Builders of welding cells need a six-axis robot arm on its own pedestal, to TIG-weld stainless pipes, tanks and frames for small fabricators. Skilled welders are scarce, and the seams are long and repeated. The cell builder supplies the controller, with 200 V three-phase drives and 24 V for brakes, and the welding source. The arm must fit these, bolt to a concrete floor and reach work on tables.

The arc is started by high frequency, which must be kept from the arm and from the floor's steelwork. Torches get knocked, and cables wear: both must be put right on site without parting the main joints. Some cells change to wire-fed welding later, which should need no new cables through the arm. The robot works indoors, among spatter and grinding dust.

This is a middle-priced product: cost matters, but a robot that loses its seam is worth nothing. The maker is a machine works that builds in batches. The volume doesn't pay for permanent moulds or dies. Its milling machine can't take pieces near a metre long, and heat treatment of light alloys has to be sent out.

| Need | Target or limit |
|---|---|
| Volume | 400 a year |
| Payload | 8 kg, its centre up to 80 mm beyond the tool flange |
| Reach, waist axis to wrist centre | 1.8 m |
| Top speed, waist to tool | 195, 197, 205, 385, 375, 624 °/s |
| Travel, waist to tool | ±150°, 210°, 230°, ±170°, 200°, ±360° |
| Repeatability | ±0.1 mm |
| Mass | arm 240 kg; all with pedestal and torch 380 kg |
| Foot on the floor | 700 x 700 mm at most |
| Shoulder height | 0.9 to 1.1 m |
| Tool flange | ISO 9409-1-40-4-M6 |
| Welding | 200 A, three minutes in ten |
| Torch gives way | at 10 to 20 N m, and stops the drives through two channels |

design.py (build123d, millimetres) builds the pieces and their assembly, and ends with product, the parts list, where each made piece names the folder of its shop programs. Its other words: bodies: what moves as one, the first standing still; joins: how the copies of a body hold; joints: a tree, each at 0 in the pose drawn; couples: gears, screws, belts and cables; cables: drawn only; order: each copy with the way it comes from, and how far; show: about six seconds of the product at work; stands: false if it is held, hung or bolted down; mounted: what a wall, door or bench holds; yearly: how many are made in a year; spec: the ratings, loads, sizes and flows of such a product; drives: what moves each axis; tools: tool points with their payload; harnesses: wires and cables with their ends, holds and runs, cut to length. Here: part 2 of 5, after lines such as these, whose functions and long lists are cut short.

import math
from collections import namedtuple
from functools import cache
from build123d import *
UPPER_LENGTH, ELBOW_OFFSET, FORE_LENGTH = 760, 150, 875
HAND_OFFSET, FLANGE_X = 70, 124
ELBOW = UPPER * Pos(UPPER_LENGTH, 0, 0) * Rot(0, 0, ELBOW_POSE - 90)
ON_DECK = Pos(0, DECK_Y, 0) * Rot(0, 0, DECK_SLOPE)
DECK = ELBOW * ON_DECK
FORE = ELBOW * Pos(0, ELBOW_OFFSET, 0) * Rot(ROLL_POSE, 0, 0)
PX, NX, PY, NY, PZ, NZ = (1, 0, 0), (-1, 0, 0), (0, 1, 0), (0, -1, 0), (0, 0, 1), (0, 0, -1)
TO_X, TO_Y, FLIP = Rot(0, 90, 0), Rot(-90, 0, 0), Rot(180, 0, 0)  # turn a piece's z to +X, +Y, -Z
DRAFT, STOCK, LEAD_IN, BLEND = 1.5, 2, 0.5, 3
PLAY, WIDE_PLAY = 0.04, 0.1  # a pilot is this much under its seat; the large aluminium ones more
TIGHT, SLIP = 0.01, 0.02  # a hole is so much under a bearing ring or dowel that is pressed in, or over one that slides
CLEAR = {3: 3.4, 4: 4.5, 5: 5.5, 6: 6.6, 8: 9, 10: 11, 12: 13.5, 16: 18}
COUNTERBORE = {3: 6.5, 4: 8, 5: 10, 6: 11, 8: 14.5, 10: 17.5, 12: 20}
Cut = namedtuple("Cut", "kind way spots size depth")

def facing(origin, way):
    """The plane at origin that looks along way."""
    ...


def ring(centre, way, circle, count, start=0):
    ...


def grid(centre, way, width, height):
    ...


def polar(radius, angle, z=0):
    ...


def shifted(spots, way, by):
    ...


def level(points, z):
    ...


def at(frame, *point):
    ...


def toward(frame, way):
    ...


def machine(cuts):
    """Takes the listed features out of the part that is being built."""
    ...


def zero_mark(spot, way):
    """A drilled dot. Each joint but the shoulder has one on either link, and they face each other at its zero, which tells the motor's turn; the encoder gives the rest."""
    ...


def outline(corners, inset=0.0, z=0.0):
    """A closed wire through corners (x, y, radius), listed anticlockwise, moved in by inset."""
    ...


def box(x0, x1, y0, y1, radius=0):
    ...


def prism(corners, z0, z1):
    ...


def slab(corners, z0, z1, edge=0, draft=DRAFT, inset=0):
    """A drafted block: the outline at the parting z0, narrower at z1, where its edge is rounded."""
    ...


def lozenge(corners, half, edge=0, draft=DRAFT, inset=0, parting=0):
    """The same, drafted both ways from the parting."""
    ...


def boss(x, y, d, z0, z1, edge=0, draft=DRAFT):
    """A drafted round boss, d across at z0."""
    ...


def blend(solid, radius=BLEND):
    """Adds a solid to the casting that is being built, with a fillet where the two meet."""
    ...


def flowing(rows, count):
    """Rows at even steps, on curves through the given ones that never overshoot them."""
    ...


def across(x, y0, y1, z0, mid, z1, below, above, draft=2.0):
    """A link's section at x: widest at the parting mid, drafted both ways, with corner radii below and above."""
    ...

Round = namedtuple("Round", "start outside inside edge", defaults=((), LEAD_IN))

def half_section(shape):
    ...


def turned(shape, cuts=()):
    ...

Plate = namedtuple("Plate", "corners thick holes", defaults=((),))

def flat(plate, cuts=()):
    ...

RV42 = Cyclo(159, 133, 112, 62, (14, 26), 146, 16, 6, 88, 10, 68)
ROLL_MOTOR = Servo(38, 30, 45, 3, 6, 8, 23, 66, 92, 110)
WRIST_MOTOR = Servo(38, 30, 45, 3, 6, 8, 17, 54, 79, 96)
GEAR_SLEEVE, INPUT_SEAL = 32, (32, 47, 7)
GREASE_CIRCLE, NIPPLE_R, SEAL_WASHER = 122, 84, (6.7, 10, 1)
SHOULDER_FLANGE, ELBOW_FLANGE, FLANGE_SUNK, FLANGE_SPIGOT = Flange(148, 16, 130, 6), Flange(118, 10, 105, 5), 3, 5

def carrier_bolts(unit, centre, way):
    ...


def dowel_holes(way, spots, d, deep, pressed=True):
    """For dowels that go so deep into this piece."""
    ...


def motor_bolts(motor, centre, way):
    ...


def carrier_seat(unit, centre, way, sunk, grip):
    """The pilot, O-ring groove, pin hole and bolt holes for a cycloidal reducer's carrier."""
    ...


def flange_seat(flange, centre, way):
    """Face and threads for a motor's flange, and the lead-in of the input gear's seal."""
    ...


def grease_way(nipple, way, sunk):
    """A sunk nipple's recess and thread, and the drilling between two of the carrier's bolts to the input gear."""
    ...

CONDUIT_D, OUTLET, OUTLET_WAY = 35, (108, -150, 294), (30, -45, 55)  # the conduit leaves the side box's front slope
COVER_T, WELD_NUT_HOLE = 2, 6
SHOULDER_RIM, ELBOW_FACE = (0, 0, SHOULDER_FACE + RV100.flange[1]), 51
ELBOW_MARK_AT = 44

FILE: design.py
# ---------------------------------------------------------------- elbow housing
ELBOW_WALL, NOSE_X, NOSE_HALF, NOSE_BORE, TAIL_X, CHEST_HALF, CAP_FACE = 8, 252, 72, 120, -120, 60, -70
CHEST, CHEST_EDGE = [(-50, -66, 26), (70, -66, 60), (244, -14, 55), (244, 140, 26), (-50, 140, 26)], 20
TAIL = box(TAIL_X - 3, 0, -68, 120, 12)
DECK_BLOCK = box(-96, 160, -62, 3, 10)
# x, bottom, top, half width, corner radius
NOSE_ROWS = [(20, 92, 160, 56, 26), (90, 86, 188, 68, 38), (160, 80, 214, NOSE_HALF, 48), (210, 78, 222, NOSE_HALF, 54), (NOSE_X + 2 * STOCK, 77, 223, NOSE_HALF, 60)]
# The reducer's carrier is bolted to one side of a wall in the barrel, and the motor's flange lies on the other
ELBOW_SEAT, ELBOW_FLANGE_AT, ELBOW_SUNK, ELBOW_GRIP, BARREL_TOP = (0, 0, ELBOW_FACE), (0, 0, 20), 4, 18.5, 75
ELBOW_BACK, ELBOW_WASHER = ELBOW_FLANGE_AT[2] - FLANGE_SUNK, (18, 1.6)
NOSE, ELBOW_NIPPLE = (NOSE_X, ELBOW_OFFSET, 0), (0, -NIPPLE_R, 42)
ELBOW_GREASE = grease_way(ELBOW_NIPPLE, NY, 13)
ROLL_CASE_CIRCLE, CAP_CIRCLE = 131, 176
CONDUIT_HOLE, STOP_BOSS, CORE_MARK = (198, 52), (157, 25), (162, 162)
CHEST_PANEL, PANEL_RISE = [(64, -42, 10), (219, 4, 30), (219, 74, 12), (64, 74, 20)], 3  # raised on the far side
CHEST_SCREWS = [((170, -4, CHEST_HALF), PZ), ((164, 2, -CHEST_HALF - PANEL_RISE), NZ)]  # they blank the threads for a dress's clips
TAIL_SCREWS = grid((TAIL_X, 26, 0), NX, 160, 66)
CARRIER_SCREWS = [(x, 0, z) for x in (-28, 127) for z in (-60, 60)]  # on the deck
BUNDLE_POST, BUNDLE_POST_H = (-110, 54, 45), 22
DECK_UP = toward(ON_DECK, PY)
ELBOW_RANGE = (-85, 180)  # from square to the upper arm; the controller keeps it
ROLL_PORT = 40  # the roll's grease ports lie so far behind the nose, on its far side and on top
ELBOW_DRILLED = [Cut("drill", PY, [(NOSE_X - ROLL_PORT, ELBOW_OFFSET + NOSE_HALF + 1, 0)], 10, 16), *ELBOW_GREASE[1:]]
ELBOW_COUNTERBORES = Cut("spot", NZ, carrier_bolts(RV42, ELBOW_FLANGE_AT, NZ), ELBOW_WASHER[0] + 1, ELBOW_FACE - ELBOW_GRIP - ELBOW_FLANGE_AT[2])
KEY_HOLES = Cut("drill", PZ, ring((0, 0, ELBOW_FACE + ELBOW_SUNK), PZ, RV42.circle, 6), CLEAR[6], 41)  # a key reaches the reducer's case screws from under the motor cap
ELBOW_CUTS = [
    Cut("skim", NZ, [(0, 0, CAP_FACE)], 196, 3),
    *flange_seat(ELBOW_FLANGE, ELBOW_FLANGE_AT, NZ),
    ELBOW_COUNTERBORES,
    ELBOW_GREASE[0],
    Cut("tap", NZ, ring((0, 0, CAP_FACE), NZ, CAP_CIRCLE, 4, 45), 5, 12),
    Cut("bore", PZ, [(0, 0, BARREL_TOP + 1)], RV42.rim + 7, BARREL_TOP + 1 - ELBOW_FACE - ELBOW_SUNK),
    *carrier_seat(RV42, ELBOW_SEAT, PZ, ELBOW_SUNK, ELBOW_GRIP),
    KEY_HOLES,
    Cut("seat", PZ, [ELBOW_SEAT], INPUT_SEAL[1], ELBOW_FACE - ELBOW_BACK + 4),
    Cut("bore", PZ, [(*CONDUIT_HOLE, CHEST_HALF + 1)], CONDUIT_D + 6, ELBOW_WALL + 2),
    *[Cut("spot", (0, 0, side), [(*CORE_MARK, side * (NOSE_HALF + 1))], 30, 4.5) for side in (1, -1)],
    Cut("drill", NZ, [(NOSE_X - ROLL_PORT, ELBOW_OFFSET, -NOSE_HALF - 1)], 16, 16),
    zero_mark(polar(87, ELBOW_MARK_AT, BARREL_TOP), PZ),
    Cut("tap", PZ, [(*STOP_BOSS, 84)], 10, 18),
    Cut("tap", PZ, [BUNDLE_POST], 6, 13),
    *[Cut("nut", way, [spot], 5, abs(spot[2]) - CHEST_HALF + ELBOW_WALL) for spot, way in CHEST_SCREWS],
    Cut("skim", PX, [NOSE], 176, 4),
    Cut("seat", PX, [NOSE], NOSE_BORE, 28),
    Cut("tap", PX, ring(NOSE, PX, ROLL_CASE_CIRCLE, 8, 22.5), 5, 12),
    Cut("face", NX, [(TAIL_X, 26, 0)], (200, 100), 4),
    Cut("tap", NX, TAIL_SCREWS, 5, 11),
    Cut("face", DECK_UP, [at(ON_DECK, 32, 0, 0)], (270, 150), 4),
    Cut("tap", DECK_UP, [at(ON_DECK, *s) for s in CARRIER_SCREWS], 8, 18),
]


@cache
def elbow_blank():
    with BuildPart() as blank:
        loft([across(x, y0, y1, -half, 0, half, r, r) for x, y0, y1, half, r in flowing(NOSE_ROWS, 9)])
        add(lozenge(box(0, NOSE_X + 3.6, 50, 250), 90, draft=1.2), mode=Mode.INTERSECT)  # draft on the nose
        add(lozenge(CHEST, CHEST_HALF, CHEST_EDGE))
        blend(lozenge(TAIL, 45, 5))
        add(ON_DECK * lozenge(DECK_BLOCK, 54, 5))
        blend(ON_DECK * lozenge(box(-94, -14, -50, 2.8, 8), 70, 3))  # pads for the carrier's bolts
        blend(ON_DECK * lozenge(box(108, 146, -44, 2.8, 8), 70, 3))
        blend(boss(0, 0, 194, 0, BARREL_TOP, 5).fuse(boss(0, 0, 194, 0, CAP_FACE - STOCK)))
        blend(boss(*STOP_BOSS, 38, CHEST_HALF - 2, 84, 3, 5))
        add(slab(CHEST_PANEL, 1 - CHEST_HALF, -CHEST_HALF - PANEL_RISE, 2, 30))
        add(boss(0, 0, RV42.rim + 2, BARREL_TOP + 2, ELBOW_FACE + ELBOW_SUNK + STOCK, 3, 2), mode=Mode.SUBTRACT)  # the cast hollow for the reducer's flange
    return blank.part


@cache
def elbow_room():
    """The housing's inside, with its openings at nose, tail, deck and motor cap."""
    w = ELBOW_WALL
    with BuildPart() as room:
        loft([across(x, y0 + w, y1 - w, w - half, 0, half - w, r - w, r - w) for x, y0, y1, half, r in list(flowing(NOSE_ROWS, 9))[1:-1]])
        add(lozenge(CHEST, CHEST_HALF - w, CHEST_EDGE - w, inset=w))
        add(lozenge(box(TAIL_X + 18, 0, -60, 112, 8), 45 - w, 4))
        add(ON_DECK * prism(box(100, 160, -30, 10), -80, 80), mode=Mode.SUBTRACT)
        add(prism(box(TAIL_X - 12, -60, -42, 94), -24, 24))
        add(ON_DECK * Plane.XZ.location * prism(box(-10, 96, -36, 36, 12), -12, 70))
        add(Solid.make_cylinder(NOSE_BORE / 2 - 2.5, 70, facing((NOSE_X - 56, ELBOW_OFFSET, 0), PX)))
        add(Solid.make_cylinder(95, 24, facing((0, 0, CAP_FACE), PZ)), mode=Mode.SUBTRACT)
        add(Solid.make_cylinder(81, 100, facing((0, 0, CAP_FACE - 12), PZ)))
        add(Solid.make_cylinder(84, 80, facing((0, 0, ELBOW_BACK - STOCK), PZ)), mode=Mode.SUBTRACT)
    return room.part


def make_elbow_housing():
    with BuildPart() as housing:
        add(elbow_blank())
        add(elbow_room(), mode=Mode.SUBTRACT)
        machine(ELBOW_CUTS + ELBOW_DRILLED)
    return housing.part


CAP_RIM, CAP_HEIGHT = 6, 76  # the elbow motor's cap is on the far side
MOTOR_CAP_CUTS = [Cut("skim", NZ, [(0, 0, 0)], 196, 3), Cut("drill", NZ, ring((0, 0, 0), NZ, CAP_CIRCLE, 4, 45), CLEAR[5], CAP_RIM + STOCK),
                  Cut("spot", PZ, ring((0, 0, CAP_RIM + 3), PZ, CAP_CIRCLE, 4, 45), COUNTERBORE[5], 3)]
SENSOR_SOCKET_AT = (45, 0)  # the collision switch's lead plugs in here
REAR_COVER = Plate(box(-90, 90, -41, 41, 8), 3, [(grid((0, 0, 0), PZ, 160, 66), CLEAR[5]), ([SENSOR_SOCKET_AT], 10.3)])
DECK_COVER = Plate(box(-112, 150, -70, 70, 6), COVER_T, [([(x, z) for x, _, z in CARRIER_SCREWS], CLEAR[8])])


@cache
def motor_cap_blank():
    with BuildPart() as cap:
        revolve(Plane.XZ * Face(outline([(0, -STOCK), (95, -STOCK), (94.6, CAP_RIM + STOCK, 1), (79.5, CAP_RIM + STOCK, 3), (62.5, CAP_HEIGHT, 14), (0, CAP_HEIGHT)])), Axis.Z)
    return cap.part


@cache
def motor_cap_room():
    return boss(0, 0, 155, -STOCK - 2, CAP_HEIGHT - 4.5, 10, 13.8)


def make_motor_cap():
    with BuildPart() as cap:
        add(motor_cap_blank())
        add(motor_cap_room(), mode=Mode.SUBTRACT)
        machine(MOTOR_CAP_CUTS)
    return cap.part


def make_rear_cover():
    return flat(REAR_COVER)


def make_deck_cover():
    return flat(DECK_COVER)


# ---------------------------------------------------------------- roll cartridge (z from the nose's face)
ROLL, HUB = ELBOW * Pos(NOSE) * TO_X, FORE * Pos(NOSE_X, 0, 0) * TO_X
GEAR_MODULE, GEAR_TEETH, PINION_TEETH, BACKLASH = 1, 48, 18, 0.06
ROLL_RIM, ROLL_PILOT, ROLL_OUTPUT, ROLL_CIRCLE, ROLL_OUTPUT_CIRCLE = 110, 90, 84, 102, 72  # the size 25 hollow strain-wave unit
ROLL_SEAT, HUB_FACE = -17, 34
ROLL_FLANGE, ROLL_FACE, ROLL_INPUT_END, ROLL_BACK = (ROLL_SEAT + z for z in (10, 18, -18, -40))
ROLL_MOTOR_AT = (0, -GEAR_MODULE * (GEAR_TEETH + PINION_TEETH) / 2, ROLL_BACK)
# A crossed roller ring before the unit takes over half of the forearm's tilt: 109 N m at rest and 540 at the drives' peak, of which the unit's own bearing may have 258.
ROLL_BEARING, ROLL_BEARING_Z, INNER_SHOULDER, CLAMP_GAP = (80, 120, 16), 5, 92, 0.1  # both rings are clamped: cap and hub stop that gap short of their seats
ROLL_BEARING_END, COLLAR_D, COLLAR_END, ROLL_CAP_END, ROLL_CAP_GRIP = ROLL_BEARING_Z + ROLL_BEARING[2], 143, 14, 25, 19.5
# Every hub on an 8 mm shaft is driven by a key, DIN 6885 A 2 x 2 x 8, on its -x side; the set screw opposite only keeps it in place.
SMALL_KEY, SMALL_KEY_LENGTH, KEYSEAT_FLOOR, KEYWAY_TOP, MOTOR_KEY_AT = 2, 8, 2.8, 5, 10.5
FORE_CIRCLE, FORE_PILOT, GEAR_CIRCLE, TUBE_D = 122, 92, 35.5, 20
TUBE_SEAL_Z = ROLL_BACK + 3
ROLL_CASE = Round(ROLL_BACK, [(ROLL_RIM + 1, ROLL_SEAT - 6), (NOSE_BORE - WIDE_PLAY, 0), (COLLAR_D, COLLAR_END)],
                  [(27, TUBE_SEAL_Z), (32, ROLL_BACK + 10), (ROLL_PILOT, ROLL_SEAT), (ROLL_RIM + 1, ROLL_BEARING_Z), (ROLL_BEARING[1] + TIGHT, COLLAR_END)])
TIE_POST_AT, TIE_POST_LENGTH = (20.5, 0, ROLL_BACK), 120  # the wrist's cables are tied to its end, and twist from there
ROLL_CAP = Round(COLLAR_END + CLAMP_GAP, [(COLLAR_D, ROLL_CAP_END)], [(ROLL_BEARING[1] + PLAY, ROLL_BEARING_END), (ROLL_RIM + 1, ROLL_CAP_END)])
ROLL_CAP_SCREWS = ring((0, 0, ROLL_CAP_GRIP), PZ, ROLL_CASE_CIRCLE, 8, 22.5)
ROLL_CAP_CUTS = [Cut("spot", PZ, level(ROLL_CAP_SCREWS, ROLL_CAP_END), 9, ROLL_CAP_END - ROLL_CAP_GRIP), Cut("drill", PZ, ROLL_CAP_SCREWS, CLEAR[5], ROLL_CAP_GRIP - COLLAR_END)]
CAP_MARK = zero_mark((0, COLLAR_D / 2, ROLL_BEARING_END), PY)
# The spacer is faced to the measured step between the unit's output and the ring's seat, so that neither bearing pulls on the other.
ROLL_SPACER = Round(ROLL_FACE - 2.5, [(INNER_SHOULDER, ROLL_BEARING_Z)], [(ROLL_OUTPUT + PLAY, ROLL_FACE), (56, ROLL_BEARING_Z)])
ROLL_SPACER_CUTS = [Cut("drill", PZ, ring((0, 0, ROLL_BEARING_Z), PZ, ROLL_OUTPUT_CIRCLE, 8), CLEAR[5], ROLL_BEARING_Z - ROLL_FACE)]
ROLL_CASE_CUTS = [
    Cut("nut", NZ, [TIE_POST_AT], 5, 10),
    Cut("drill", PZ, level(ROLL_CAP_SCREWS, COLLAR_END), CLEAR[5], COLLAR_END),
    Cut("seat", NZ, [ROLL_MOTOR_AT], ROLL_MOTOR.pilot, 4),
    Cut("bore", NZ, shifted([ROLL_MOTOR_AT], PZ, 4), 22, 6.5),
    Cut("tap", NZ, motor_bolts(ROLL_MOTOR, ROLL_MOTOR_AT, NZ), 3, 7),
]
ROLL_NIPPLE, ROLL_PLUG = (polar((ROLL_RIM + 1) / 2, angle, -ROLL_PORT) for angle in (0, 90))
ROLL_CASE_DRILLED = [Cut("tap", PZ, ring((0, 0, ROLL_SEAT), PZ, ROLL_CIRCLE, 8), 4, 12), Cut("nut", PX, [ROLL_NIPPLE], 8, 11), Cut("nut", PY, [ROLL_PLUG], 8, 11)]
HUB_BACK, HUB_END = ROLL_CAP_END + 1, HUB_FACE + 3
ROLL_HUB = Round(ROLL_BEARING_Z + CLAMP_GAP, [(ROLL_BEARING[0] - TIGHT, ROLL_BEARING_END), (INNER_SHOULDER, HUB_BACK), (136, HUB_FACE), (FORE_PILOT - WIDE_PLAY, HUB_END)], [(56, HUB_END - 9), (TUBE_D, HUB_END)])
HUB_DOWEL, HUB_MARK = (0, FORE_CIRCLE / 2, HUB_FACE), zero_mark((0, 68, HUB_FACE - 4), PY)
ROLL_HUB_CUTS = [Cut("drill", PZ, ring((0, 0, HUB_END), PZ, ROLL_OUTPUT_CIRCLE, 8), CLEAR[5], HUB_END - ROLL_BEARING_Z), dowel_holes(PZ, [HUB_DOWEL], 5, HUB_FACE - HUB_BACK),
                 Cut("nut", PZ, ring((0, 0, HUB_FACE), PZ, FORE_CIRCLE, 4, 32) + ring((0, 0, HUB_FACE), PZ, FORE_CIRCLE, 4, 58), 6, HUB_FACE - HUB_BACK)]
WIRE_TUBE = Round(ROLL_BACK - 4, [(TUBE_D, ROLL_BACK + 12), (23, HUB_END - 9), (TUBE_D + 0.04, HUB_END)], [(17, HUB_END)], 0.4)
GEAR_WIDTH, TUBE_SEAL = 8, (TUBE_D, 32, 7)  # the hub alone carries the tube; its free end turns in a lip seal
ROLL_GEAR = Round(0, [(GEAR_MODULE * (GEAR_TEETH + 2), GEAR_WIDTH)], [(26, GEAR_WIDTH - 2), (30, GEAR_WIDTH)], 0.3)
ROLL_GEAR_CUTS = [Cut("drill", NZ, ring((0, 0, 0), NZ, GEAR_CIRCLE, 4), CLEAR[3], GEAR_WIDTH)]
ROLL_PINION = Round(-8, [(15, 0), (GEAR_MODULE * (PINION_TEETH + 2), GEAR_WIDTH + 2)], [(8, GEAR_WIDTH + 2)], 0.3)
PINION_CUTS = [Cut("nut", PX, [(7.5, 0, -4)], 3, 4.5)]


def gear_face(teeth):
    """An involute spur gear's outline, with a tooth on +x."""
    pitch, angle = GEAR_MODULE * teeth / 2, math.radians(20)
    base, root, tip = pitch * math.cos(angle), pitch - 1.25 * GEAR_MODULE, pitch + 1.1 * GEAR_MODULE
    start = max(base, root)

    def half(radius):
        roll = math.acos(min(base / radius, 1))
        return math.degrees((math.pi * GEAR_MODULE / 2 - BACKLASH) / (2 * pitch) + math.tan(angle) - angle - math.tan(roll) + roll)

    edges = []
    for middle in (360 * k / teeth for k in range(teeth)):
        for side in (-1, 1):
            edges.append(Edge.make_three_point_arc(*[polar(r, middle + side * half(r)) for r in (start, (start + tip) / 2, tip)]))
            if root < base:
                edges.append(Edge.make_line(polar(root, middle + side * half(root)), polar(base, middle + side * half(base))))
        edges.append(Edge.make_line(polar(tip, middle - half(tip)), polar(tip, middle + half(tip))))
        edges.append(Edge.make_three_point_arc(polar(root, middle + half(root)), polar(root, middle + 180 / teeth), polar(root, middle + 360 / teeth - half(root))))
    return Face(Wire(edges))


def keyseats(*places):
    return Cut("pocket", NX, [(-4, 0, z) for z in places], (SMALL_KEY, SMALL_KEY_LENGTH + 0.2, 0.75), 4 - KEYSEAT_FLOOR)


def keyway(z0, z1):
    return prism(box(-KEYWAY_TOP, 0, -SMALL_KEY / 2, SMALL_KEY / 2), z0, z1)


def make_roll_case():
    return turned(ROLL_CASE, ROLL_CASE_CUTS + ROLL_CASE_DRILLED)


def make_roll_cap():
    return turned(ROLL_CAP, [*ROLL_CAP_CUTS, CAP_MARK])


def make_roll_spacer():
    return turned(ROLL_SPACER, ROLL_SPACER_CUTS)


def make_roll_hub():
    return turned(ROLL_HUB, [*ROLL_HUB_CUTS, HUB_MARK])


def make_wire_tube():
    return turned(WIRE_TUBE)


def make_roll_gear():
    with BuildPart() as gear:
        revolve(half_section(ROLL_GEAR), Axis.Z)
        extrude(gear_face(GEAR_TEETH), GEAR_WIDTH, PZ, mode=Mode.INTERSECT)
        machine(ROLL_GEAR_CUTS)
    return gear.part


def make_roll_pinion():
    with BuildPart() as pinion:
        revolve(half_section(ROLL_PINION), Axis.Z)
        extrude(gear_face(PINION_TEETH), GEAR_WIDTH + 2, PZ, both=True, mode=Mode.INTERSECT)
        add(keyway(ROLL_PINION.start, GEAR_WIDTH + 2), mode=Mode.SUBTRACT)
        machine(PINION_CUTS)
    return pinion.part


# ---------------------------------------------------------------- forearm
FORE_START, FORE_END, FORE_FLANGE, FORE_D, FORE_BORE = NOSE_X + HUB_FACE, 617, 10, 101, 85
WRIST_PILOT, WRIST_BOLTS, WRIST_DOWEL_Y, FLUTE = 60, (85, 78), 41, 58  # the flutes let screws and a straight driver in along the tube
FORE_SCREWS = ring((FORE_START, 0, 0), NX, FORE_CIRCLE, 4, 32) + ring((FORE_START, 0, 0), NX, FORE_CIRCLE, 4, 58)
# x, half height, half width, corner radius: the tube's end grows square
FORE_ROWS = [(530, 42, 42, 32), (570, 47, 45, 22), (600, 51.5, 48, 10), (FORE_END + 3 + 2 * STOCK, 52, 48, 8)]
FOREARM_CUTS = [
    Cut("skim", NX, [(FORE_START, 0, 0)], 142, 4),
    Cut("seat", NX, [(FORE_START, 0, 0)], FORE_PILOT, 4),
    Cut("drill", NX, FORE_SCREWS, CLEAR[6], FORE_FLANGE + 3),
    Cut("face", PX, [(FORE_END + 3, 0, 0)], (110, 110), 4),
    Cut("spigot", PX, [(FORE_END + 3, 0, 0)], (WRIST_PILOT - PLAY, 140), 3),
    Cut("drill", PX, grid((FORE_END, 0, 0), PX, *WRIST_BOLTS), CLEAR[6], FORE_FLANGE),
    dowel_holes(NX, [(FORE_START, HUB_DOWEL[1], 0)], 5, 6, False),
    dowel_holes(PX, [(FORE_END, WRIST_DOWEL_Y, 0)], 5, 6),
    *[Cut("pocket", (0, 0, z), [(FORE_END - FORE_FLANGE - FLUTE / 2, y * 46, z * 50) for y in (-1, 1)], (FLUTE, 22, 3), 16.5) for z in (1, -1)],
]


@cache
def forearm_blank():
    back, rib_end = FORE_START + FORE_FLANGE, 425
    with BuildPart() as blank:
        revolve(Face(outline([(FORE_START - 2 * STOCK, 0), (600, 0), (600, 47), (585, FORE_D / 2 - 1, 60), (rib_end, FORE_D / 2, 900), (back, 52, 3), (back, 68, 1.5), (FORE_START - 2 * STOCK, 68)])), Axis.X)
        loft([across(x, -h, h, -w, 0, w, r, r) for x, h, w, r in flowing(FORE_ROWS, 7)])
        loft([across(x, -h, h, -w, 0, w, 4, 4, 4) for x, h, w in ((back - 3, 65.5, 15), (rib_end + 10, 46, 15))], ruled=True)  # ribs above and below
        loft([across(x, -h, h, -w, 0, w, 4, 4, 4) for x, h, w in ((back - 3, 22, 64.5), (rib_end + 10, 22, 45))], ruled=True)  # and at the sides
        add(lozenge(box(FORE_START - 3.5, FORE_END + 6.2, -90, 90), 80, draft=1.2), mode=Mode.INTERSECT)  # draft on both ends
    return blank.part


@cache
def forearm_room():
    with BuildPart() as room:
        revolve(Face(outline([(FORE_START - 12, 0), (FORE_END + 15, 0), (FORE_END + 15, 23), (598, 23, 8), (585, 39, 8), (540, FORE_BORE / 2, 50), (FORE_START - 12, FORE_BORE / 2)])), Axis.X)
    return room.part


def make_forearm():
    with BuildPart() as forearm:
        add(forearm_blank())
        add(forearm_room(), mode=Mode.SUBTRACT)
        machine(FOREARM_CUTS)
    return forearm.part


# ---------------------------------------------------------------- wrist housing and covers (origin on the bend axis)
WRIST_BACK, WRIST_HALF, CHEEK_IN, CHEEK_OUT, THROAT, MOTOR_ROOM_X = FORE_END - FORE_LENGTH, 54, 31, 46, -116.5, -122
WRIST_SIDE = [(WRIST_BACK - 3, -52), (-225, -52, 60), (-195, -WRIST_HALF - 1, 60), (WRIST_HALF, -WRIST_HALF, 53), (WRIST_HALF, WRIST_HALF, 53), (-195, WRIST_HALF + 1, 60), (-225, 52, 60), (WRIST_BACK - 3, 52)]
BELT_PITCH, PULLEY_TEETH, BEND_BELT, TWIST_BELT, BELT_WIDTH = 5, 18, 480, 385, 9  # HTD 5M
BEND_MOTOR_X, TWIST_MOTOR_X = ((BELT_PITCH * PULLEY_TEETH - belt) / 2 for belt in (BEND_BELT, TWIST_BELT))
# Strain-wave units, from the output face: the case is as wide as its rim from its shoulder to its length. The bend's is the flat size 20, the twist's the simple size 14
Wave = namedtuple("Wave", "rim neck output shoulder length circle count start output_circle screw thread cam")
BEND_UNIT, TWIST_UNIT = Wave(70, 58, 45, 10.9, 29.7, 64, 12, 15, 34, 6, 9, 49), Wave(70, 54, 50, 7, 23.5, 64, 8, 22.5, 44, 3, 7, 35)
WAVE_BORE, BEND_FACE, BEND_WEB, PULLEY_Z, PLATE_SCREW_Y = 20, 18, 6, 53, 33
BEND_BACK, BEND_CAP_SCREWS = BEND_FACE + BEND_UNIT.length, ring((0, 0, CHEEK_OUT), PZ, 82, 6, 30)


def wave_screws(unit, centre, way):
    return ring(centre, way, unit.circle, unit.count, unit.start)


def output_screws(unit, centre, way):
    return ring(centre, way, unit.output_circle, 8, 22.5)


STUB_BEARING, STUB_BEARING_Z, STUB_FLOAT = (65, 85, 10), 34, 0.8  # 6813; the reducer locates the hand, so this outer ring slides in its seat
WRIST_MARK = zero_mark((53.4, 0, -36), PX)
WRIST_COVER_SCREWS = [(x, y) for x in (-170, -44) for y in (-46, 46)]
TIE_BAR_AT, TIE_BAR_LENGTH = (-249, -10, -CHEEK_OUT), 60  # a pin across the cable passage
WRIST_CUTS = [
    dowel_holes(NZ, [TIE_BAR_AT], 8, 27),
    Cut("face", PZ, [(-103, 0, CHEEK_OUT)], (324, 116), 3),
    Cut("seat", PZ, [(0, 0, CHEEK_OUT)], BEND_UNIT.rim, CHEEK_OUT - CHEEK_IN + 1),
    Cut("tap", PZ, BEND_CAP_SCREWS, 4, 10),
    Cut("tap", PZ, level(WRIST_COVER_SCREWS, CHEEK_OUT), 4, 9),
    Cut("nut", PZ, [(BEND_MOTOR_X, y * PLATE_SCREW_Y, CHEEK_OUT) for y in (-1, 1)], 4, 11),
    Cut("face", NZ, [(-103, 0, -CHEEK_OUT)], (324, 116), 3),
    Cut("seat", NZ, [(0, 0, -CHEEK_OUT)], STUB_BEARING[1] + SLIP, CHEEK_OUT - STUB_BEARING_Z + STUB_FLOAT),
    Cut("bore", NZ, [(0, 0, STUB_FLOAT - STUB_BEARING_Z)], 80, STUB_BEARING_Z - CHEEK_IN),
    Cut("tap", NZ, level(WRIST_COVER_SCREWS, -CHEEK_OUT), 4, 9),
    Cut("nut", NZ, [(TWIST_MOTOR_X, y * PLATE_SCREW_Y, -CHEEK_OUT) for y in (-1, 1)], 4, 11),
    Cut("face", NX, [(WRIST_BACK, 0, 0)], (112, 100), 4),
    Cut("seat", NX, [(WRIST_BACK, 0, 0)], WRIST_PILOT, 4),
    dowel_holes(NX, [(WRIST_BACK, WRIST_DOWEL_Y, 0)], 5, 6, False),
    Cut("tap", NX, grid((WRIST_BACK, 0, 0), NX, *WRIST_BOLTS), 6, 12),
]


@cache
def wrist_blank():
    return lozenge(WRIST_SIDE, CHEEK_OUT + STOCK, 3, 1.2)


@cache
def wrist_room():
    """The gap between the cheeks, and the motors' room with its windows."""
    with BuildPart() as room:
        add(Plane.XZ * prism(box(THROAT, 70, -CHEEK_IN, CHEEK_IN, 4), -66, 66))
        add(Solid.make_cylinder(BEND_UNIT.rim / 2 - 3, 56))
        add(Solid.make_cylinder(37, 56, facing((0, 0, 0), NZ)))
        add(Plane.YZ * prism(box(-42, 42, -36, 36, 4), WRIST_BACK + 20, MOTOR_ROOM_X))
        add(prism(box(-222, MOTOR_ROOM_X - 3, -28, 28, 5), -56, 56))
        add(Solid.make_cylinder(25, 40, facing((WRIST_BACK - 14, 0, 0), PX)))
    return room.part


def make_wrist_housing():
    with BuildPart() as housing:
        add(wrist_blank())
        add(wrist_room(), mode=Mode.SUBTRACT)
        machine([*WRIST_CUTS, WRIST_MARK])
    return housing.part


COVER_RIM, COVER_LOBE, COVER_CROWN, COVER_WALL = 10, 14, 22.5, 3.5
COVER_PLAN, COVER_RIDGE = box(-238, 53.4, -53.4, 53.4, 53), box(-219, 20, -41, 41, 40.5)
WRIST_COVER_CUTS = [Cut("face", NZ, [(-92, 0, 0)], (300, 112), 3), Cut("drill", NZ, level(WRIST_COVER_SCREWS, 0), CLEAR[4], COVER_RIM),
                    Cut("spot", PZ, level(WRIST_COVER_SCREWS, COVER_LOBE + 1), 8.5, COVER_LOBE - COVER_RIM + 2)]


@cache
def wrist_cover_blank():
    with BuildPart() as cover:
        add(slab(COVER_RIDGE, COVER_RIM - 4, COVER_CROWN, draft=12))
        add(boss(0, 0, 103, COVER_RIM - 4, COVER_CROWN, draft=4))
        fillet(cover.edges().group_by(Axis.Z)[-1], 5)
        blend(slab(COVER_PLAN, -STOCK, COVER_RIM, 3, 2))
        for x, y in WRIST_COVER_SCREWS:  # a raised lobe round each screw
            add(Pos(x, y * 0.96, 0) * slab(box(-9, 9, -10, 10, 8.5), -STOCK, COVER_LOBE, 2, 2))
    return cover.part


@cache
def wrist_cover_room():
    w = COVER_WALL
    with BuildPart() as room:
        add(slab(COVER_PLAN, -STOCK - 1, COVER_RIM - w, 2, 2, w + 0.5))
        add([boss(x, y * 1.02, 14, COVER_RIM, -STOCK - 2, draft=3) for x, y in WRIST_COVER_SCREWS], mode=Mode.SUBTRACT)
        add(slab(COVER_RIDGE, COVER_RIM - 5, COVER_CROWN - w, 2, 12, w))
        add(boss(0, 0, 103 - 2 * w - 1, COVER_RIM - 5, COVER_CROWN - w, 2, 4))
    return room.part


def make_wrist_cover():
    with BuildPart() as cover:
        add(wrist_cover_blank())
        add(wrist_cover_room(), mode=Mode.SUBTRACT)
        machine(WRIST_COVER_CUTS)
    return cover.part


# Wrist drive
MOTOR_PLATE = Plate(box(-21, 21, -38.5, 38.5, 14), 3, [([(0, 0)], WRIST_MOTOR.pilot + 0.3)])
MOTOR_PLATE_CUTS = [Cut("nut", PZ, motor_bolts(WRIST_MOTOR, (0, 0, MOTOR_PLATE.thick), PZ), 3, MOTOR_PLATE.thick)]
TENSION_SLOT = 4  # travel for tightening the belt
PULLEY_D, GROOVE_D, GROOVE_DEPTH = 27.5, 3.2, 2.2
PULLEY = Round(0, [(32, 1.7), (PULLEY_D, 10.8)], [(8, 10.8)], 0.3)
PULLEY_CUTS = [Cut("nut", PX, [(PULLEY_D / 2, 0, 5.5)], 3, 10.5)]
SHAFT_FLAT, MITRE_BACK, SMALL_BEARING, JOURNAL = 3.5, 20, (10, 26, 8), 10 + TIGHT  # 6000 on an m5 seat
# Shafts are measured from the apex of their mitre gear.
DRIVE_SHAFT = Round(8, [(7.98, MITRE_BACK), (JOURNAL, 28), (13, 37), (JOURNAL, 45), (9.8, PULLEY_Z), (7.98, 63)], edge=0.3)
LAY_SHAFT = Round(8, [(7.98, MITRE_BACK), (JOURNAL, 34), (13, 41), (JOURNAL, HAND_OFFSET - MITRE_BACK), (7.98, HAND_OFFSET - 8)], edge=0.3)
DRIVE_BEARINGS, LAY_BEARINGS, TWIST_BEARINGS = (20, 37), (26, 41), (20, 72)
# Each wave generator is keyed to a shaft that runs in two bearings of its own. The twist's is held against a shoulder by a screw in the shaft's end.
TWIST_HUB, BEND_HUB = (88, 100), (35, 45)  # where their hubs begin and end

TWIST_SHAFT = Round(8, [(7.98, MITRE_BACK), (JOURNAL, 28), (13, TWIST_BEARINGS[1]), (JOURNAL, 80), (9.8, TWIST_HUB[0]), (7.98, TWIST_HUB[1] - CLAMP_GAP)], edge=0.3)
# The bend's shaft takes the belt's pull on a 6800 in the cap, close to the pulley, and on a 688 in the hand's web.
CAP_BEARING, WEB_BEARING, WEB_BORE = (10, 19, 5), (8, 16, 5), 18
BUSH_END = BEND_FACE + WEB_BEARING[2]
CAP_BEARING_Z, BEND_CAP_TOP, BEND_SLEEVE = BEND_BACK - 1, BEND_BACK + 4, (8.1, 10, BEND_HUB[0] - BUSH_END)
# This bush centres the reducer's output. It is pressed into a bore through the web that is cut in one set-up with the stub's seat.
BEND_BUSH = Round(BEND_FACE - BEND_WEB, [(WEB_BORE + 0.04, BEND_FACE), (WAVE_BORE - SLIP, BUSH_END)], [(14, BEND_FACE), (WEB_BEARING[1] - TIGHT, BUSH_END)], 0.3)
CAP_BEARING_END = CAP_BEARING_Z + CAP_BEARING[2]
BEND_SHAFT = Round(BEND_FACE, [(7.99, BEND_HUB[1]), (12, CAP_BEARING_Z), (JOURNAL, CAP_BEARING_END), (9.8, PULLEY_Z), (7.98, 63)], edge=0.3)
BEND_CAP = Round(CHEEK_OUT, [(92, BEND_CAP_TOP), (25, PULLEY_Z - 0.3)], [(BEND_UNIT.rim, BEND_BACK), (CAP_BEARING[1] + TIGHT, CAP_BEARING_END + CLAMP_GAP), (17, PULLEY_Z - 0.3)], 0.3)
BEND_CAP_CUTS = [Cut("drill", PZ, level(BEND_CAP_SCREWS, BEND_CAP_TOP), CLEAR[4], BEND_CAP_TOP - CHEEK_OUT), Cut("nut", PZ, wave_screws(BEND_UNIT, (0, 0, BEND_CAP_TOP), PZ), 3, BEND_CAP_TOP - BEND_BACK)]
SMALL_SEAT, SMALL_WAY_IN = SMALL_BEARING[1] - TIGHT, SMALL_BEARING[1] + PLAY  # the bearings slide down to their seats
MITRE_KEY_AT, PULLEY_KEY_AT = 14.5, PULLEY_Z + 4.8
DRIVE_SHAFT_CUTS = [Cut("pocket", PX, [(4, 0, 13), (4, 0, 60)], (16, 12, 3), 4 - SHAFT_FLAT), keyseats(MITRE_KEY_AT, PULLEY_KEY_AT)]
LAY_SHAFT_CUTS = [Cut("pocket", PX, [(4, 0, 13), (4, 0, HAND_OFFSET - 13)], (16, 12, 3), 4 - SHAFT_FLAT), keyseats(MITRE_KEY_AT, HAND_OFFSET - MITRE_KEY_AT)]
TWIST_KEY_AT, BEND_KEY_AT = sum(TWIST_HUB) / 2, sum(BEND_HUB) / 2
TWIST_SHAFT_CUTS = [Cut("pocket", PX, [(4, 0, 13)], (16, 12, 3), 4 - SHAFT_FLAT), keyseats(MITRE_KEY_AT, TWIST_KEY_AT)]
TWIST_SHAFT_END = Cut("tap", PZ, [(0, 0, TWIST_HUB[1] - CLAMP_GAP)], 3, 7)
BEND_SHAFT_CUTS = [Cut("pocket", PX, [(4, 0, 60)], (16, 12, 3), 4 - SHAFT_FLAT), keyseats(BEND_KEY_AT, PULLEY_KEY_AT)]
SNAP_RING, SNAP_GROOVE = (23.2, 26.7, 1), 1.1  # SB 26: it shuts a shaft's bearings in against their shoulder
HAND_HALF, HAND_BORE, STUB_CIRCLE, STUB_START, STUB_END = 28, 46, 55.5, 17, 47
BEND_STUB = Round(STUB_START, [(HAND_BORE - PLAY, HAND_HALF), (STUB_BEARING[0] + TIGHT, STUB_BEARING_Z + STUB_BEARING[2]), (69, STUB_END)], [(SMALL_SEAT, 45), (23, STUB_END)])
STUB_CUTS = [Cut("drill", PZ, ring((0, 0, STUB_END), PZ, STUB_CIRCLE, 4, 45), CLEAR[4], STUB_END - HAND_HALF), Cut("undercut", PZ, [(0, 0, DRIVE_BEARINGS[0])], SNAP_RING[1], SNAP_GROOVE)]


def make_motor_plate():
    with BuildPart() as plate:
        add(flat(MOTOR_PLATE, MOTOR_PLATE_CUTS))
        with BuildSketch():
            with Locations((0, PLATE_SCREW_Y), (0, -PLATE_SCREW_Y)):
                SlotCenterToCenter(TENSION_SLOT, CLEAR[4])
        extrude(amount=MOTOR_PLATE.thick, mode=Mode.SUBTRACT)
    return plate.part


def make_pulley():
    with BuildPart() as pulley:
        revolve(half_section(PULLEY), Axis.Z)
        with BuildSketch(Plane.XY.offset(PULLEY.outside[0][1])):
            with PolarLocations(PULLEY_D / 2 - GROOVE_DEPTH + GROOVE_D, PULLEY_TEETH):
                SlotOverall(2 * GROOVE_D, GROOVE_D)
        extrude(amount=10, mode=Mode.SUBTRACT)
        add(keyway(0, PULLEY.outside[-1][1]), mode=Mode.SUBTRACT)
        machine(PULLEY_CUTS)
    return pulley.part


def make_drive_shaft():
    return turned(DRIVE_SHAFT, DRIVE_SHAFT_CUTS)


def make_twist_shaft():
    return turned(TWIST_SHAFT, [*TWIST_SHAFT_CUTS, TWIST_SHAFT_END])


def make_bend_shaft():
    return turned(BEND_SHAFT, BEND_SHAFT_CUTS)


def make_bend_bush():
    return turned(BEND_BUSH)


def make_bend_cap():
    return turned(BEND_CAP, BEND_CAP_CUTS)


def make_lay_shaft():
    return turned(LAY_SHAFT, LAY_SHAFT_CUTS)


def make_bend_stub():
    return turned(BEND_STUB, STUB_CUTS)


# ---------------------------------------------------------------- hand: the bending body
HAND_TOP, HAND_FRONT, BLOCK_HALF, TWIST_FACE, CAP_BOLTS = 102, 100, 43, 110, 66
HAND_NOSE, TWIST_SEAT = (HAND_FRONT, HAND_OFFSET, 0), (TWIST_FACE - TWIST_UNIT.length, HAND_OFFSET, 0)
BEND_SCREWS = [spot for spot in output_screws(BEND_UNIT, (0, 0, BEND_FACE), PZ) if spot[1] < 10]  # six of the eight: the lay shaft's gear runs under the other two
SNAP_Y, SNAP_X = (places[1] + SMALL_BEARING[2] for places in (LAY_BEARINGS, TWIST_BEARINGS))
# Each of the two mitre pairs has a port for new grease and one for the old
HAND_PORTS = [((-28, HAND_OFFSET, 0), NX, 16), ((0, HAND_OFFSET, 1 - HAND_HALF), NZ, 15), ((-42, 0, 0), NX, 20), ((0, -42, 0), NY, 20)]
HAND_DRILLED = [*[Cut("nut", way, [spot], 8, wall) for spot, way, wall in HAND_PORTS], zero_mark((41.5, 0, -23), PX)]
HAND_CUTS = [
    Cut("skim", NZ, [(0, 0, -HAND_HALF)], 92, 3),
    Cut("seat", NZ, [(0, 0, -HAND_HALF)], HAND_BORE, HAND_HALF + BEND_FACE - BEND_WEB),
    Cut("seat", NZ, [(0, 0, BEND_FACE - BEND_WEB)], WEB_BORE, HAND_HALF + 5 - BEND_FACE + BEND_WEB),
    Cut("tap", NZ, ring((0, 0, -HAND_HALF), NZ, STUB_CIRCLE, 4, 45), 4, 12.5),
    Cut("skim", PZ, [(0, 0, HAND_HALF)], 92, 3),
    Cut("bore", PZ, [(0, 0, HAND_HALF)], BEND_UNIT.rim + 2, HAND_HALF - BEND_FACE - 2),
    Cut("bore", PZ, [(0, 0, BEND_FACE + 2)], BEND_UNIT.output + 2, 2),
    Cut("drill", PZ, BEND_SCREWS, CLEAR[BEND_UNIT.screw], BEND_WEB),
    Cut("face", PX, [HAND_NOSE], (94, 94), 4),
    Cut("seat", PX, [HAND_NOSE], TWIST_UNIT.rim, HAND_FRONT - TWIST_SEAT[0]),
    Cut("seat", PX, [TWIST_SEAT], SMALL_BEARING[1] + TIGHT, TWIST_SEAT[0] - MITRE_BACK),
    Cut("undercut", PX, [(SNAP_X + SNAP_GROOVE, HAND_OFFSET, 0)], SNAP_RING[1], SNAP_GROOVE),
    Cut("spot", PX, [(MITRE_BACK, HAND_OFFSET, 0)], 23, MITRE_BACK),
    Cut("tap", PX, wave_screws(TWIST_UNIT, TWIST_SEAT, PX), 3, 7),
    Cut("tap", PX, grid(HAND_NOSE, PX, CAP_BOLTS, CAP_BOLTS), 4, 11),
    Cut("skim", PY, [(0, HAND_TOP - STOCK, 0)], 34, 3),
    Cut("seat", PY, [(0, HAND_TOP - STOCK, 0)], SMALL_SEAT, HAND_TOP - STOCK - LAY_BEARINGS[0]),
    Cut("ease", PY, [(0, HAND_TOP - STOCK, 0)], SMALL_WAY_IN, 50),
    Cut("spot", PY, [(0, LAY_BEARINGS[0], 0)], 23, 10),
    Cut("undercut", PY, [(0, SNAP_Y + SNAP_GROOVE, 0)], SNAP_RING[1], SNAP_GROOVE),
]
TWIST_CAP = Plate(box(-42, 42, -42, 42, 15), 18)
CAP_STEP, CAP_NECK, FLANGE_SEAL, FLANGE_SEAL_Z = 8, 82, (55, 63, 5), 11.5
TWIST_CAP_CUTS = [Cut("seat", NZ, [(0, 0, 0)], TWIST_UNIT.rim + 0.1, FLANGE_SEAL_Z), Cut("seat", NZ, [(0, 0, FLANGE_SEAL_Z)], *FLANGE_SEAL[1:]),
                  Cut("bore", NZ, [(0, 0, FLANGE_SEAL_Z + FLANGE_SEAL[2])], FLANGE_SEAL[0] + 2, 2),
                  Cut("drill", NZ, grid((0, 0, 0), NZ, CAP_BOLTS, CAP_BOLTS), CLEAR[4], CAP_STEP), Cut("spigot", PZ, [(0, 0, TWIST_CAP.thick)], (CAP_NECK, 108), TWIST_CAP.thick - CAP_STEP),
                  zero_mark((0, -38, TWIST_CAP.thick), PZ)]
# The tool flange's face is ISO 9409-1-40-4-M6.
FLANGE_T, FLANGE_CIRCLE, FLANGE_RECESS = FLANGE_X - TWIST_FACE, 40, 25
TOOL_FLANGE = Round(-2, [(FLANGE_SEAL[0], 7.5), (50, FLANGE_T)], [(TWIST_UNIT.output, 0), (0, FLANGE_T - 6.5), (FLANGE_RECESS, FLANGE_T)])
# Eight screws, sunk in notches between the tool's threads, hold it to the reducer with 70 N m, and a dowel clocks it
FLANGE_SCREWS, FLANGE_PIN_R = output_screws(TWIST_UNIT, (0, 0, 10), PZ), TWIST_UNIT.output_circle / 2
TOOL_FLANGE_CUTS = [Cut("spot", PZ, level(FLANGE_SCREWS, FLANGE_T), 7, FLANGE_T - 10), Cut("drill", PZ, FLANGE_SCREWS, CLEAR[3], 10), dowel_holes(NZ, [(0, -FLANGE_PIN_R, 0)], 3, 5),
                    Cut("tap", PZ, ring((0, 0, FLANGE_T), PZ, FLANGE_CIRCLE, 4, 45), 6, 9.5), Cut("ream", PZ, [(0, FLANGE_CIRCLE / 2, FLANGE_T)], 6, 7)]
FLANGE_MARK = zero_mark((0, -25, FLANGE_T - 3), NY)


@cache
def hand_blank():
    with BuildPart() as hand:
        add(slab([(-28, 10), (30, 10), (56, 34, 20), (84, 34), (84, HAND_TOP), (-28, HAND_TOP, 8)], 0, HAND_HALF - 1, 5))
        block = slab(box(78, HAND_FRONT + 3, HAND_OFFSET - BLOCK_HALF, HAND_OFFSET + BLOCK_HALF), 0, BLOCK_HALF)
        add(block.fillet(15, block.edges().filter_by(Axis.X).group_by(Axis.Z)[-1]))
        fillet([e for e in edges(Select.NEW) if e.center().Z > 1], BLEND)
        add(slab(box(74, 84, HAND_OFFSET - 19, HAND_OFFSET + 19, 3), 0, 36, 2))  # backs the twist reducer's threads
        mirror(about=Plane.XY)
        blend(boss(0, 0, 84, 0, HAND_HALF + STOCK, 2).fuse(boss(0, 0, 84, 0, -HAND_HALF - STOCK, 2)))
    return hand.part


def make_hand():
    with BuildPart() as hand:
        add(hand_blank())
        machine(HAND_CUTS + HAND_DRILLED)
    return hand.part


def make_twist_cap():
    return flat(TWIST_CAP, TWIST_CAP_CUTS)


def make_tool_flange():
    return turned(TOOL_FLANGE, [*TOOL_FLANGE_CUTS, FLANGE_MARK])


# ---------------------------------------------------------------- collision sensor and torch mount (x along the twist axis)
SPACER_X, INSULATOR_X, FOOT_X, SEAT_X, HOLDER_X, SENSOR_CAP_X = 143, 163, 180, 202, 210, 230
MOUNT_CIRCLE, SENSOR_CIRCLE, SENSOR_BORE, PIN_CIRCLE, ADAPTER_T = 56, 84, 74, 60, SPACER_X - FLANGE_X
ADAPTER = Round(-5, [(FLANGE_RECESS - PLAY, 0), (70, ADAPTER_T)], [(14, ADAPTER_T - 4), (FLANGE_RECESS, ADAPTER_T)])
ADAPTER_SCREWS = ring((0, 0, ADAPTER_T - 7), PZ, FLANGE_CIRCLE, 4, 45)
ADAPTER_CUTS = [Cut("spot", PZ, level(ADAPTER_SCREWS, ADAPTER_T), COUNTERBORE[6], 7), Cut("drill", PZ, ADAPTER_SCREWS, CLEAR[6], ADAPTER_T - 7),
                Cut("tap", PZ, ring((0, 0, ADAPTER_T), PZ, MOUNT_CIRCLE, 4), 5, 12), Cut("pocket", NZ, [(0, FLANGE_CIRCLE / 2, 0)], (6 + SLIP, 8, 2.5), 7)]  # the pilot centres it, so the dowel has a slot
SPACER = Round(-2.5, [(FLANGE_RECESS - PLAY, 0), (70, INSULATOR_X - SPACER_X)], [(14, 16), (FLANGE_RECESS, INSULATOR_X - SPACER_X)], 1)
SPACER_CUTS = [Cut("drill", PZ, ring((0, 0, 20), PZ, MOUNT_CIRCLE, 4), CLEAR[5], 20)]
INSULATOR = Round(-2.5, [(FLANGE_RECESS - 0.1, 0), (80, FOOT_X - INSULATOR_X)], [(14, 13), (FLANGE_RECESS, FOOT_X - INSULATOR_X)])
INSULATOR_CUTS = [Cut("spot", PZ, ring((0, 0, 17), PZ, MOUNT_CIRCLE, 4), COUNTERBORE[5], 10), Cut("drill", PZ, ring((0, 0, 7), PZ, MOUNT_CIRCLE, 4), CLEAR[5], 7),
                  Cut("tap", PZ, ring((0, 0, 17), PZ, MOUNT_CIRCLE, 4, 45), 5, 12)]
# Inside the sensor a spring draws the seat's six ball-ended pins into greased vees in the fixed head, with 500 N. The seat tips over two balls at 13 N m and over one at 15;
# that, a twist or a push presses the switch, which opens within half a degree. The foot's shoulder stops the seat before a ball leaves its vee or the switch bottoms
SENSOR_TRAVEL, HEAD_GAP, HEAD_T, HEAD_PILOT = 4.5, 1.5, 9.5, 16
BALLS, BALL_D, PIN_SHANK, PIN_OUT, PINS_AT, VEE_FLAT, VEE_SPAN = 6, 12, 8, 7, 30, 3, (27, 46)
VEE_DEPTH = PIN_OUT - HEAD_GAP + BALL_D / 2 * (math.sqrt(2) - 1) - VEE_FLAT / 2
SENSOR_HEAD_X, HEAD_DOWEL_R = HOLDER_X + HEAD_GAP, 12.5
NECK_END = SENSOR_HEAD_X - FOOT_X
SENSOR_FOOT = Round(-2.5, [(FLANGE_RECESS - 0.1, 0), (68, 6), (46, SEAT_X - SENSOR_TRAVEL - FOOT_X), (34, NECK_END), (HEAD_PILOT - PLAY, NECK_END + 3)])
SENSOR_FOOT_CUTS = [Cut("drill", NZ, ring((0, 0, 0), NZ, MOUNT_CIRCLE, 4, 45), CLEAR[5], 6), Cut("tap", PZ, [(0, 0, NECK_END + 3)], 10, 19), dowel_holes(PZ, [(0, HEAD_DOWEL_R, NECK_END)], 4, 6)]
SENSOR_SEAT = Round(0, [(92, HOLDER_X - SEAT_X)], [(40, HOLDER_X - SEAT_X)])
SENSOR_SEAT_CUTS = [Cut("drill", PZ, ring((0, 0, 8), PZ, SENSOR_CIRCLE, 8), CLEAR[4], 8), dowel_holes(PZ, ring((0, 0, 8), PZ, PIN_CIRCLE, BALLS, PINS_AT), PIN_SHANK, 8)]
SENSOR_HEAD = Round(0, [(68, HEAD_T), (38, HEAD_T + 2)], [(HEAD_PILOT, 4), (11, HEAD_T + 2)])
SENSOR_HEAD_CUTS = [Cut("ream", NZ, [(0, HEAD_DOWEL_R, 0)], 4.1, 7)]
# The cap is closed. The spring holds the switch's plate on a shoulder inside it, and the switch's lead leaves the room behind that plate by the side
CAP_SHOULDER, SWITCH_PLATE_T, SWITCH_LEAD_X, SWITCH_LEAD_AT = 26, 3, 260, 122
SENSOR_CAP = Round(0, [(92, 6), (74, 37)], [(54, CAP_SHOULDER), (44, 34), (0, 37)], 1)
SENSOR_CAP_CUTS = [Cut("drill", NZ, ring((0, 0, 0), NZ, SENSOR_CIRCLE, 4, 45), CLEAR[4], 6)]
SWITCH_LEAD_HOLE = Cut("drill", polar(1, SWITCH_LEAD_AT), [polar(37, SWITCH_LEAD_AT, SWITCH_LEAD_X - SENSOR_CAP_X)], 5, 16)
SWITCH_PLATE_X, SWITCH_PLATE_D = SENSOR_CAP_X + CAP_SHOULDER - SWITCH_PLATE_T, 53.5
SWITCH_PLATE_CUTS = [Cut("nut", PZ, [(0, 0, SWITCH_PLATE_T)], 8, SWITCH_PLATE_T)]
SPRING_FITTED = SWITCH_PLATE_X - SENSOR_HEAD_X - HEAD_T  # its ends are closed and ground: it stands square, and the seat meets its stop before the coils close
SPRING_D, SPRING_WIRE, SPRING_FREE, SPRING_COILS = 50, 5, 53.5, 3  # the cap's screws stand 7 deep in the holder's threads before they begin to close it
HOLDER = Plate([(-46, -46, 45.9), (46, -46, 45.9), (46, 33, 32), (17, 52, 8), (17, 110, 4), (-17, 110, 4), (-17, 52, 8), (-46, 33, 32)], SENSOR_CAP_X - HOLDER_X)
BRACKET_SCREW_Y, BLOCK_SCREW_X, TORCH_SCREW_X, MOUNT_WIDTH = (72, 98), (307, 322), 344, 30
# Two dowels in each of the mount's three joints keep the tool point through a knock or a change of torch
HOLDER_DOWEL_Y, BLOCK_DOWELS = (56, 85), [(304, 9.5), (325, -9.5)]
HOLDER_CUTS = [Cut("bore", PZ, [(0, 0, HOLDER.thick)], SENSOR_BORE, HOLDER.thick + 0.5), Cut("tap", PZ, ring((0, 0, HOLDER.thick), PZ, SENSOR_CIRCLE, 8), 4, HOLDER.thick + 2),
               Cut("drill", PZ, [(0, y, HOLDER.thick) for y in BRACKET_SCREW_Y], CLEAR[6], HOLDER.thick), dowel_holes(PZ, [(0, y, HOLDER.thick) for y in HOLDER_DOWEL_Y], 4, 6)]
BRACKET_LOW, BRACKET_TOP, BLOCK_LOW, BLOCK_STEP, BLOCK_TOP = 55, 68, 44, 88, 104
TORCH_BRACKET = Plate([(SENSOR_CAP_X, 48, 1), (280, 48, 2), (290, BRACKET_LOW, 7), (330, BRACKET_LOW, 1), (330, BRACKET_TOP, 3), (248, BRACKET_TOP, 7), (248, 108, 3), (SENSOR_CAP_X, 108, 1)], MOUNT_WIDTH)
SWITCH_LEAD, SWITCH_LEAD_ANGLE, SWITCH_CLIP_REACH, SWITCH_CLIP_SCREWS = 4, 107, 8, [(250, 58), (240, 91)]  # two clips in line on the bracket hold the switch's lead
TORCH_BRACKET_CUTS = [Cut("tap", PZ, level(SWITCH_CLIP_SCREWS, MOUNT_WIDTH), 3, 8), Cut("tap", NX, [(SENSOR_CAP_X, y, MOUNT_WIDTH / 2) for y in BRACKET_SCREW_Y], 6, 12),
                      Cut("drill", NY, [(x, BRACKET_LOW, MOUNT_WIDTH / 2) for x in BLOCK_SCREW_X], CLEAR[6], BRACKET_TOP - BRACKET_LOW),
                      dowel_holes(NX, [(SENSOR_CAP_X, y, MOUNT_WIDTH / 2) for y in HOLDER_DOWEL_Y], 4, 6, False), dowel_holes(PY, [(x, BRACKET_TOP, MOUNT_WIDTH / 2 + z) for x, z in BLOCK_DOWELS], 4, 6)]
TORCH_BLOCK = Plate([(299, BRACKET_TOP, 1), (334, BRACKET_TOP, 6.5), (334, BLOCK_LOW, 4), (368, BLOCK_LOW, 4), (382, 74, 8), (356, BLOCK_TOP, 3), (332, BLOCK_TOP, 1), (332, BLOCK_STEP, 4.2), (299, BLOCK_STEP, 2)], MOUNT_WIDTH)
BLOCK_PLATE = Plate(box(301, 327.5, -13, 13, 2), 6)  # the block is clamped between this and the bracket, so no thread lies in laminate
BLOCK_PLATE_CUTS = [Cut("nut", PZ, [(x, 0, BLOCK_PLATE.thick) for x in BLOCK_SCREW_X], 6, BLOCK_PLATE.thick)]
TORCH_DOWELS = ring((TORCH_SCREW_X, BLOCK_TOP, 0), PY, 13, 2)
TORCH_BLOCK_CUTS = [Cut("drill", NY, [(x, BRACKET_TOP, MOUNT_WIDTH / 2) for x in BLOCK_SCREW_X], CLEAR[6], BLOCK_STEP - BRACKET_TOP),
                    dowel_holes(NY, [(x, BRACKET_TOP, MOUNT_WIDTH / 2 + z) for x, z in BLOCK_DOWELS], 4, 6, False), dowel_holes(PY, level(TORCH_DOWELS, MOUNT_WIDTH / 2), 4, 6),
                    Cut("spot", NY, ring((TORCH_SCREW_X, BLOCK_LOW, MOUNT_WIDTH / 2), NY, 14, 2, 90), COUNTERBORE[5], 32),
                    Cut("drill", PY, ring((TORCH_SCREW_X, BLOCK_TOP, MOUNT_WIDTH / 2), PY, 14, 2, 90), CLEAR[5], 29)]


def make_adapter():
    return turned(ADAPTER, ADAPTER_CUTS)


def make_spacer():
    return turned(SPACER, SPACER_CUTS)


def make_insulator():
    return turned(INSULATOR, INSULATOR_CUTS)


def make_sensor_foot():
    return turned(SENSOR_FOOT, SENSOR_FOOT_CUTS)


def make_sensor_seat():
    return turned(SENSOR_SEAT, SENSOR_SEAT_CUTS)


def make_sensor_head():
    start, end = VEE_SPAN
    slots = [Pos((start + end) / 2, 0, z) * SlotCenterToCenter(end - start, VEE_FLAT + 2 * (VEE_DEPTH - z)).wire() for z in (0, VEE_DEPTH)]
    with BuildPart() as head:
        revolve(half_section(SENSOR_HEAD), Axis.Z)
        with PolarLocations(0, BALLS, PINS_AT):
            add(Solid.make_loft(slots, ruled=True), mode=Mode.SUBTRACT)
        machine(SENSOR_HEAD_CUTS)
    return head.part


def make_sensor_cap():
    return turned(SENSOR_CAP, [*SENSOR_CAP_CUTS, SWITCH_LEAD_HOLE])


def make_switch_plate():
    return turned(Round(0, [(SWITCH_PLATE_D, SWITCH_PLATE_T)], edge=0), SWITCH_PLATE_CUTS)


def make_sensor_pin():
    seat = HOLDER_X - SEAT_X
    head = [(BALL_D / 2, seat), (BALL_D / 2, seat + PIN_OUT, BALL_D / 2 - 0.01), (0, seat + PIN_OUT)]
    with BuildPart() as pin:
        revolve(Plane.XZ * Face(outline([(0, 0.5), (PIN_SHANK / 2 + TIGHT, 0.5, 0.5), (PIN_SHANK / 2 + TIGHT, seat), *head])), Axis.Z)
    return pin.part


def make_sensor_spring():
    return turned(Round(0, [(SPRING_D, SPRING_FITTED)], [(SPRING_D - 2 * SPRING_WIRE, SPRING_FITTED)], 0))


def make_torch_holder():
    return flat(HOLDER, HOLDER_CUTS)


def make_torch_bracket():
    return flat(TORCH_BRACKET, TORCH_BRACKET_CUTS)


def make_torch_block():
    return flat(TORCH_BLOCK, TORCH_BLOCK_CUTS)


def make_block_plate():
    return flat(BLOCK_PLATE, BLOCK_PLATE_CUTS)


# ---------------------------------------------------------------- carrier, rods and hangers (z up from the deck cover)
CARRIER = DECK * Pos(0, COVER_T, 0) * TO_Y
CARRIER_T, CARRIER_H, CARRIER_HALF, CARRIER_BRIM = 2.5, 56, 48, 70
CARRIER_X = (-160, -114, 190)  # the tail of its top, the start of its brims, its front
CARRIER_NOTCH = 30  # the sides are cut away below this height at the tail
MOUNT_H, SOCKET_H, ROD_D, ROD_BEND = 21, 20, 10, 30
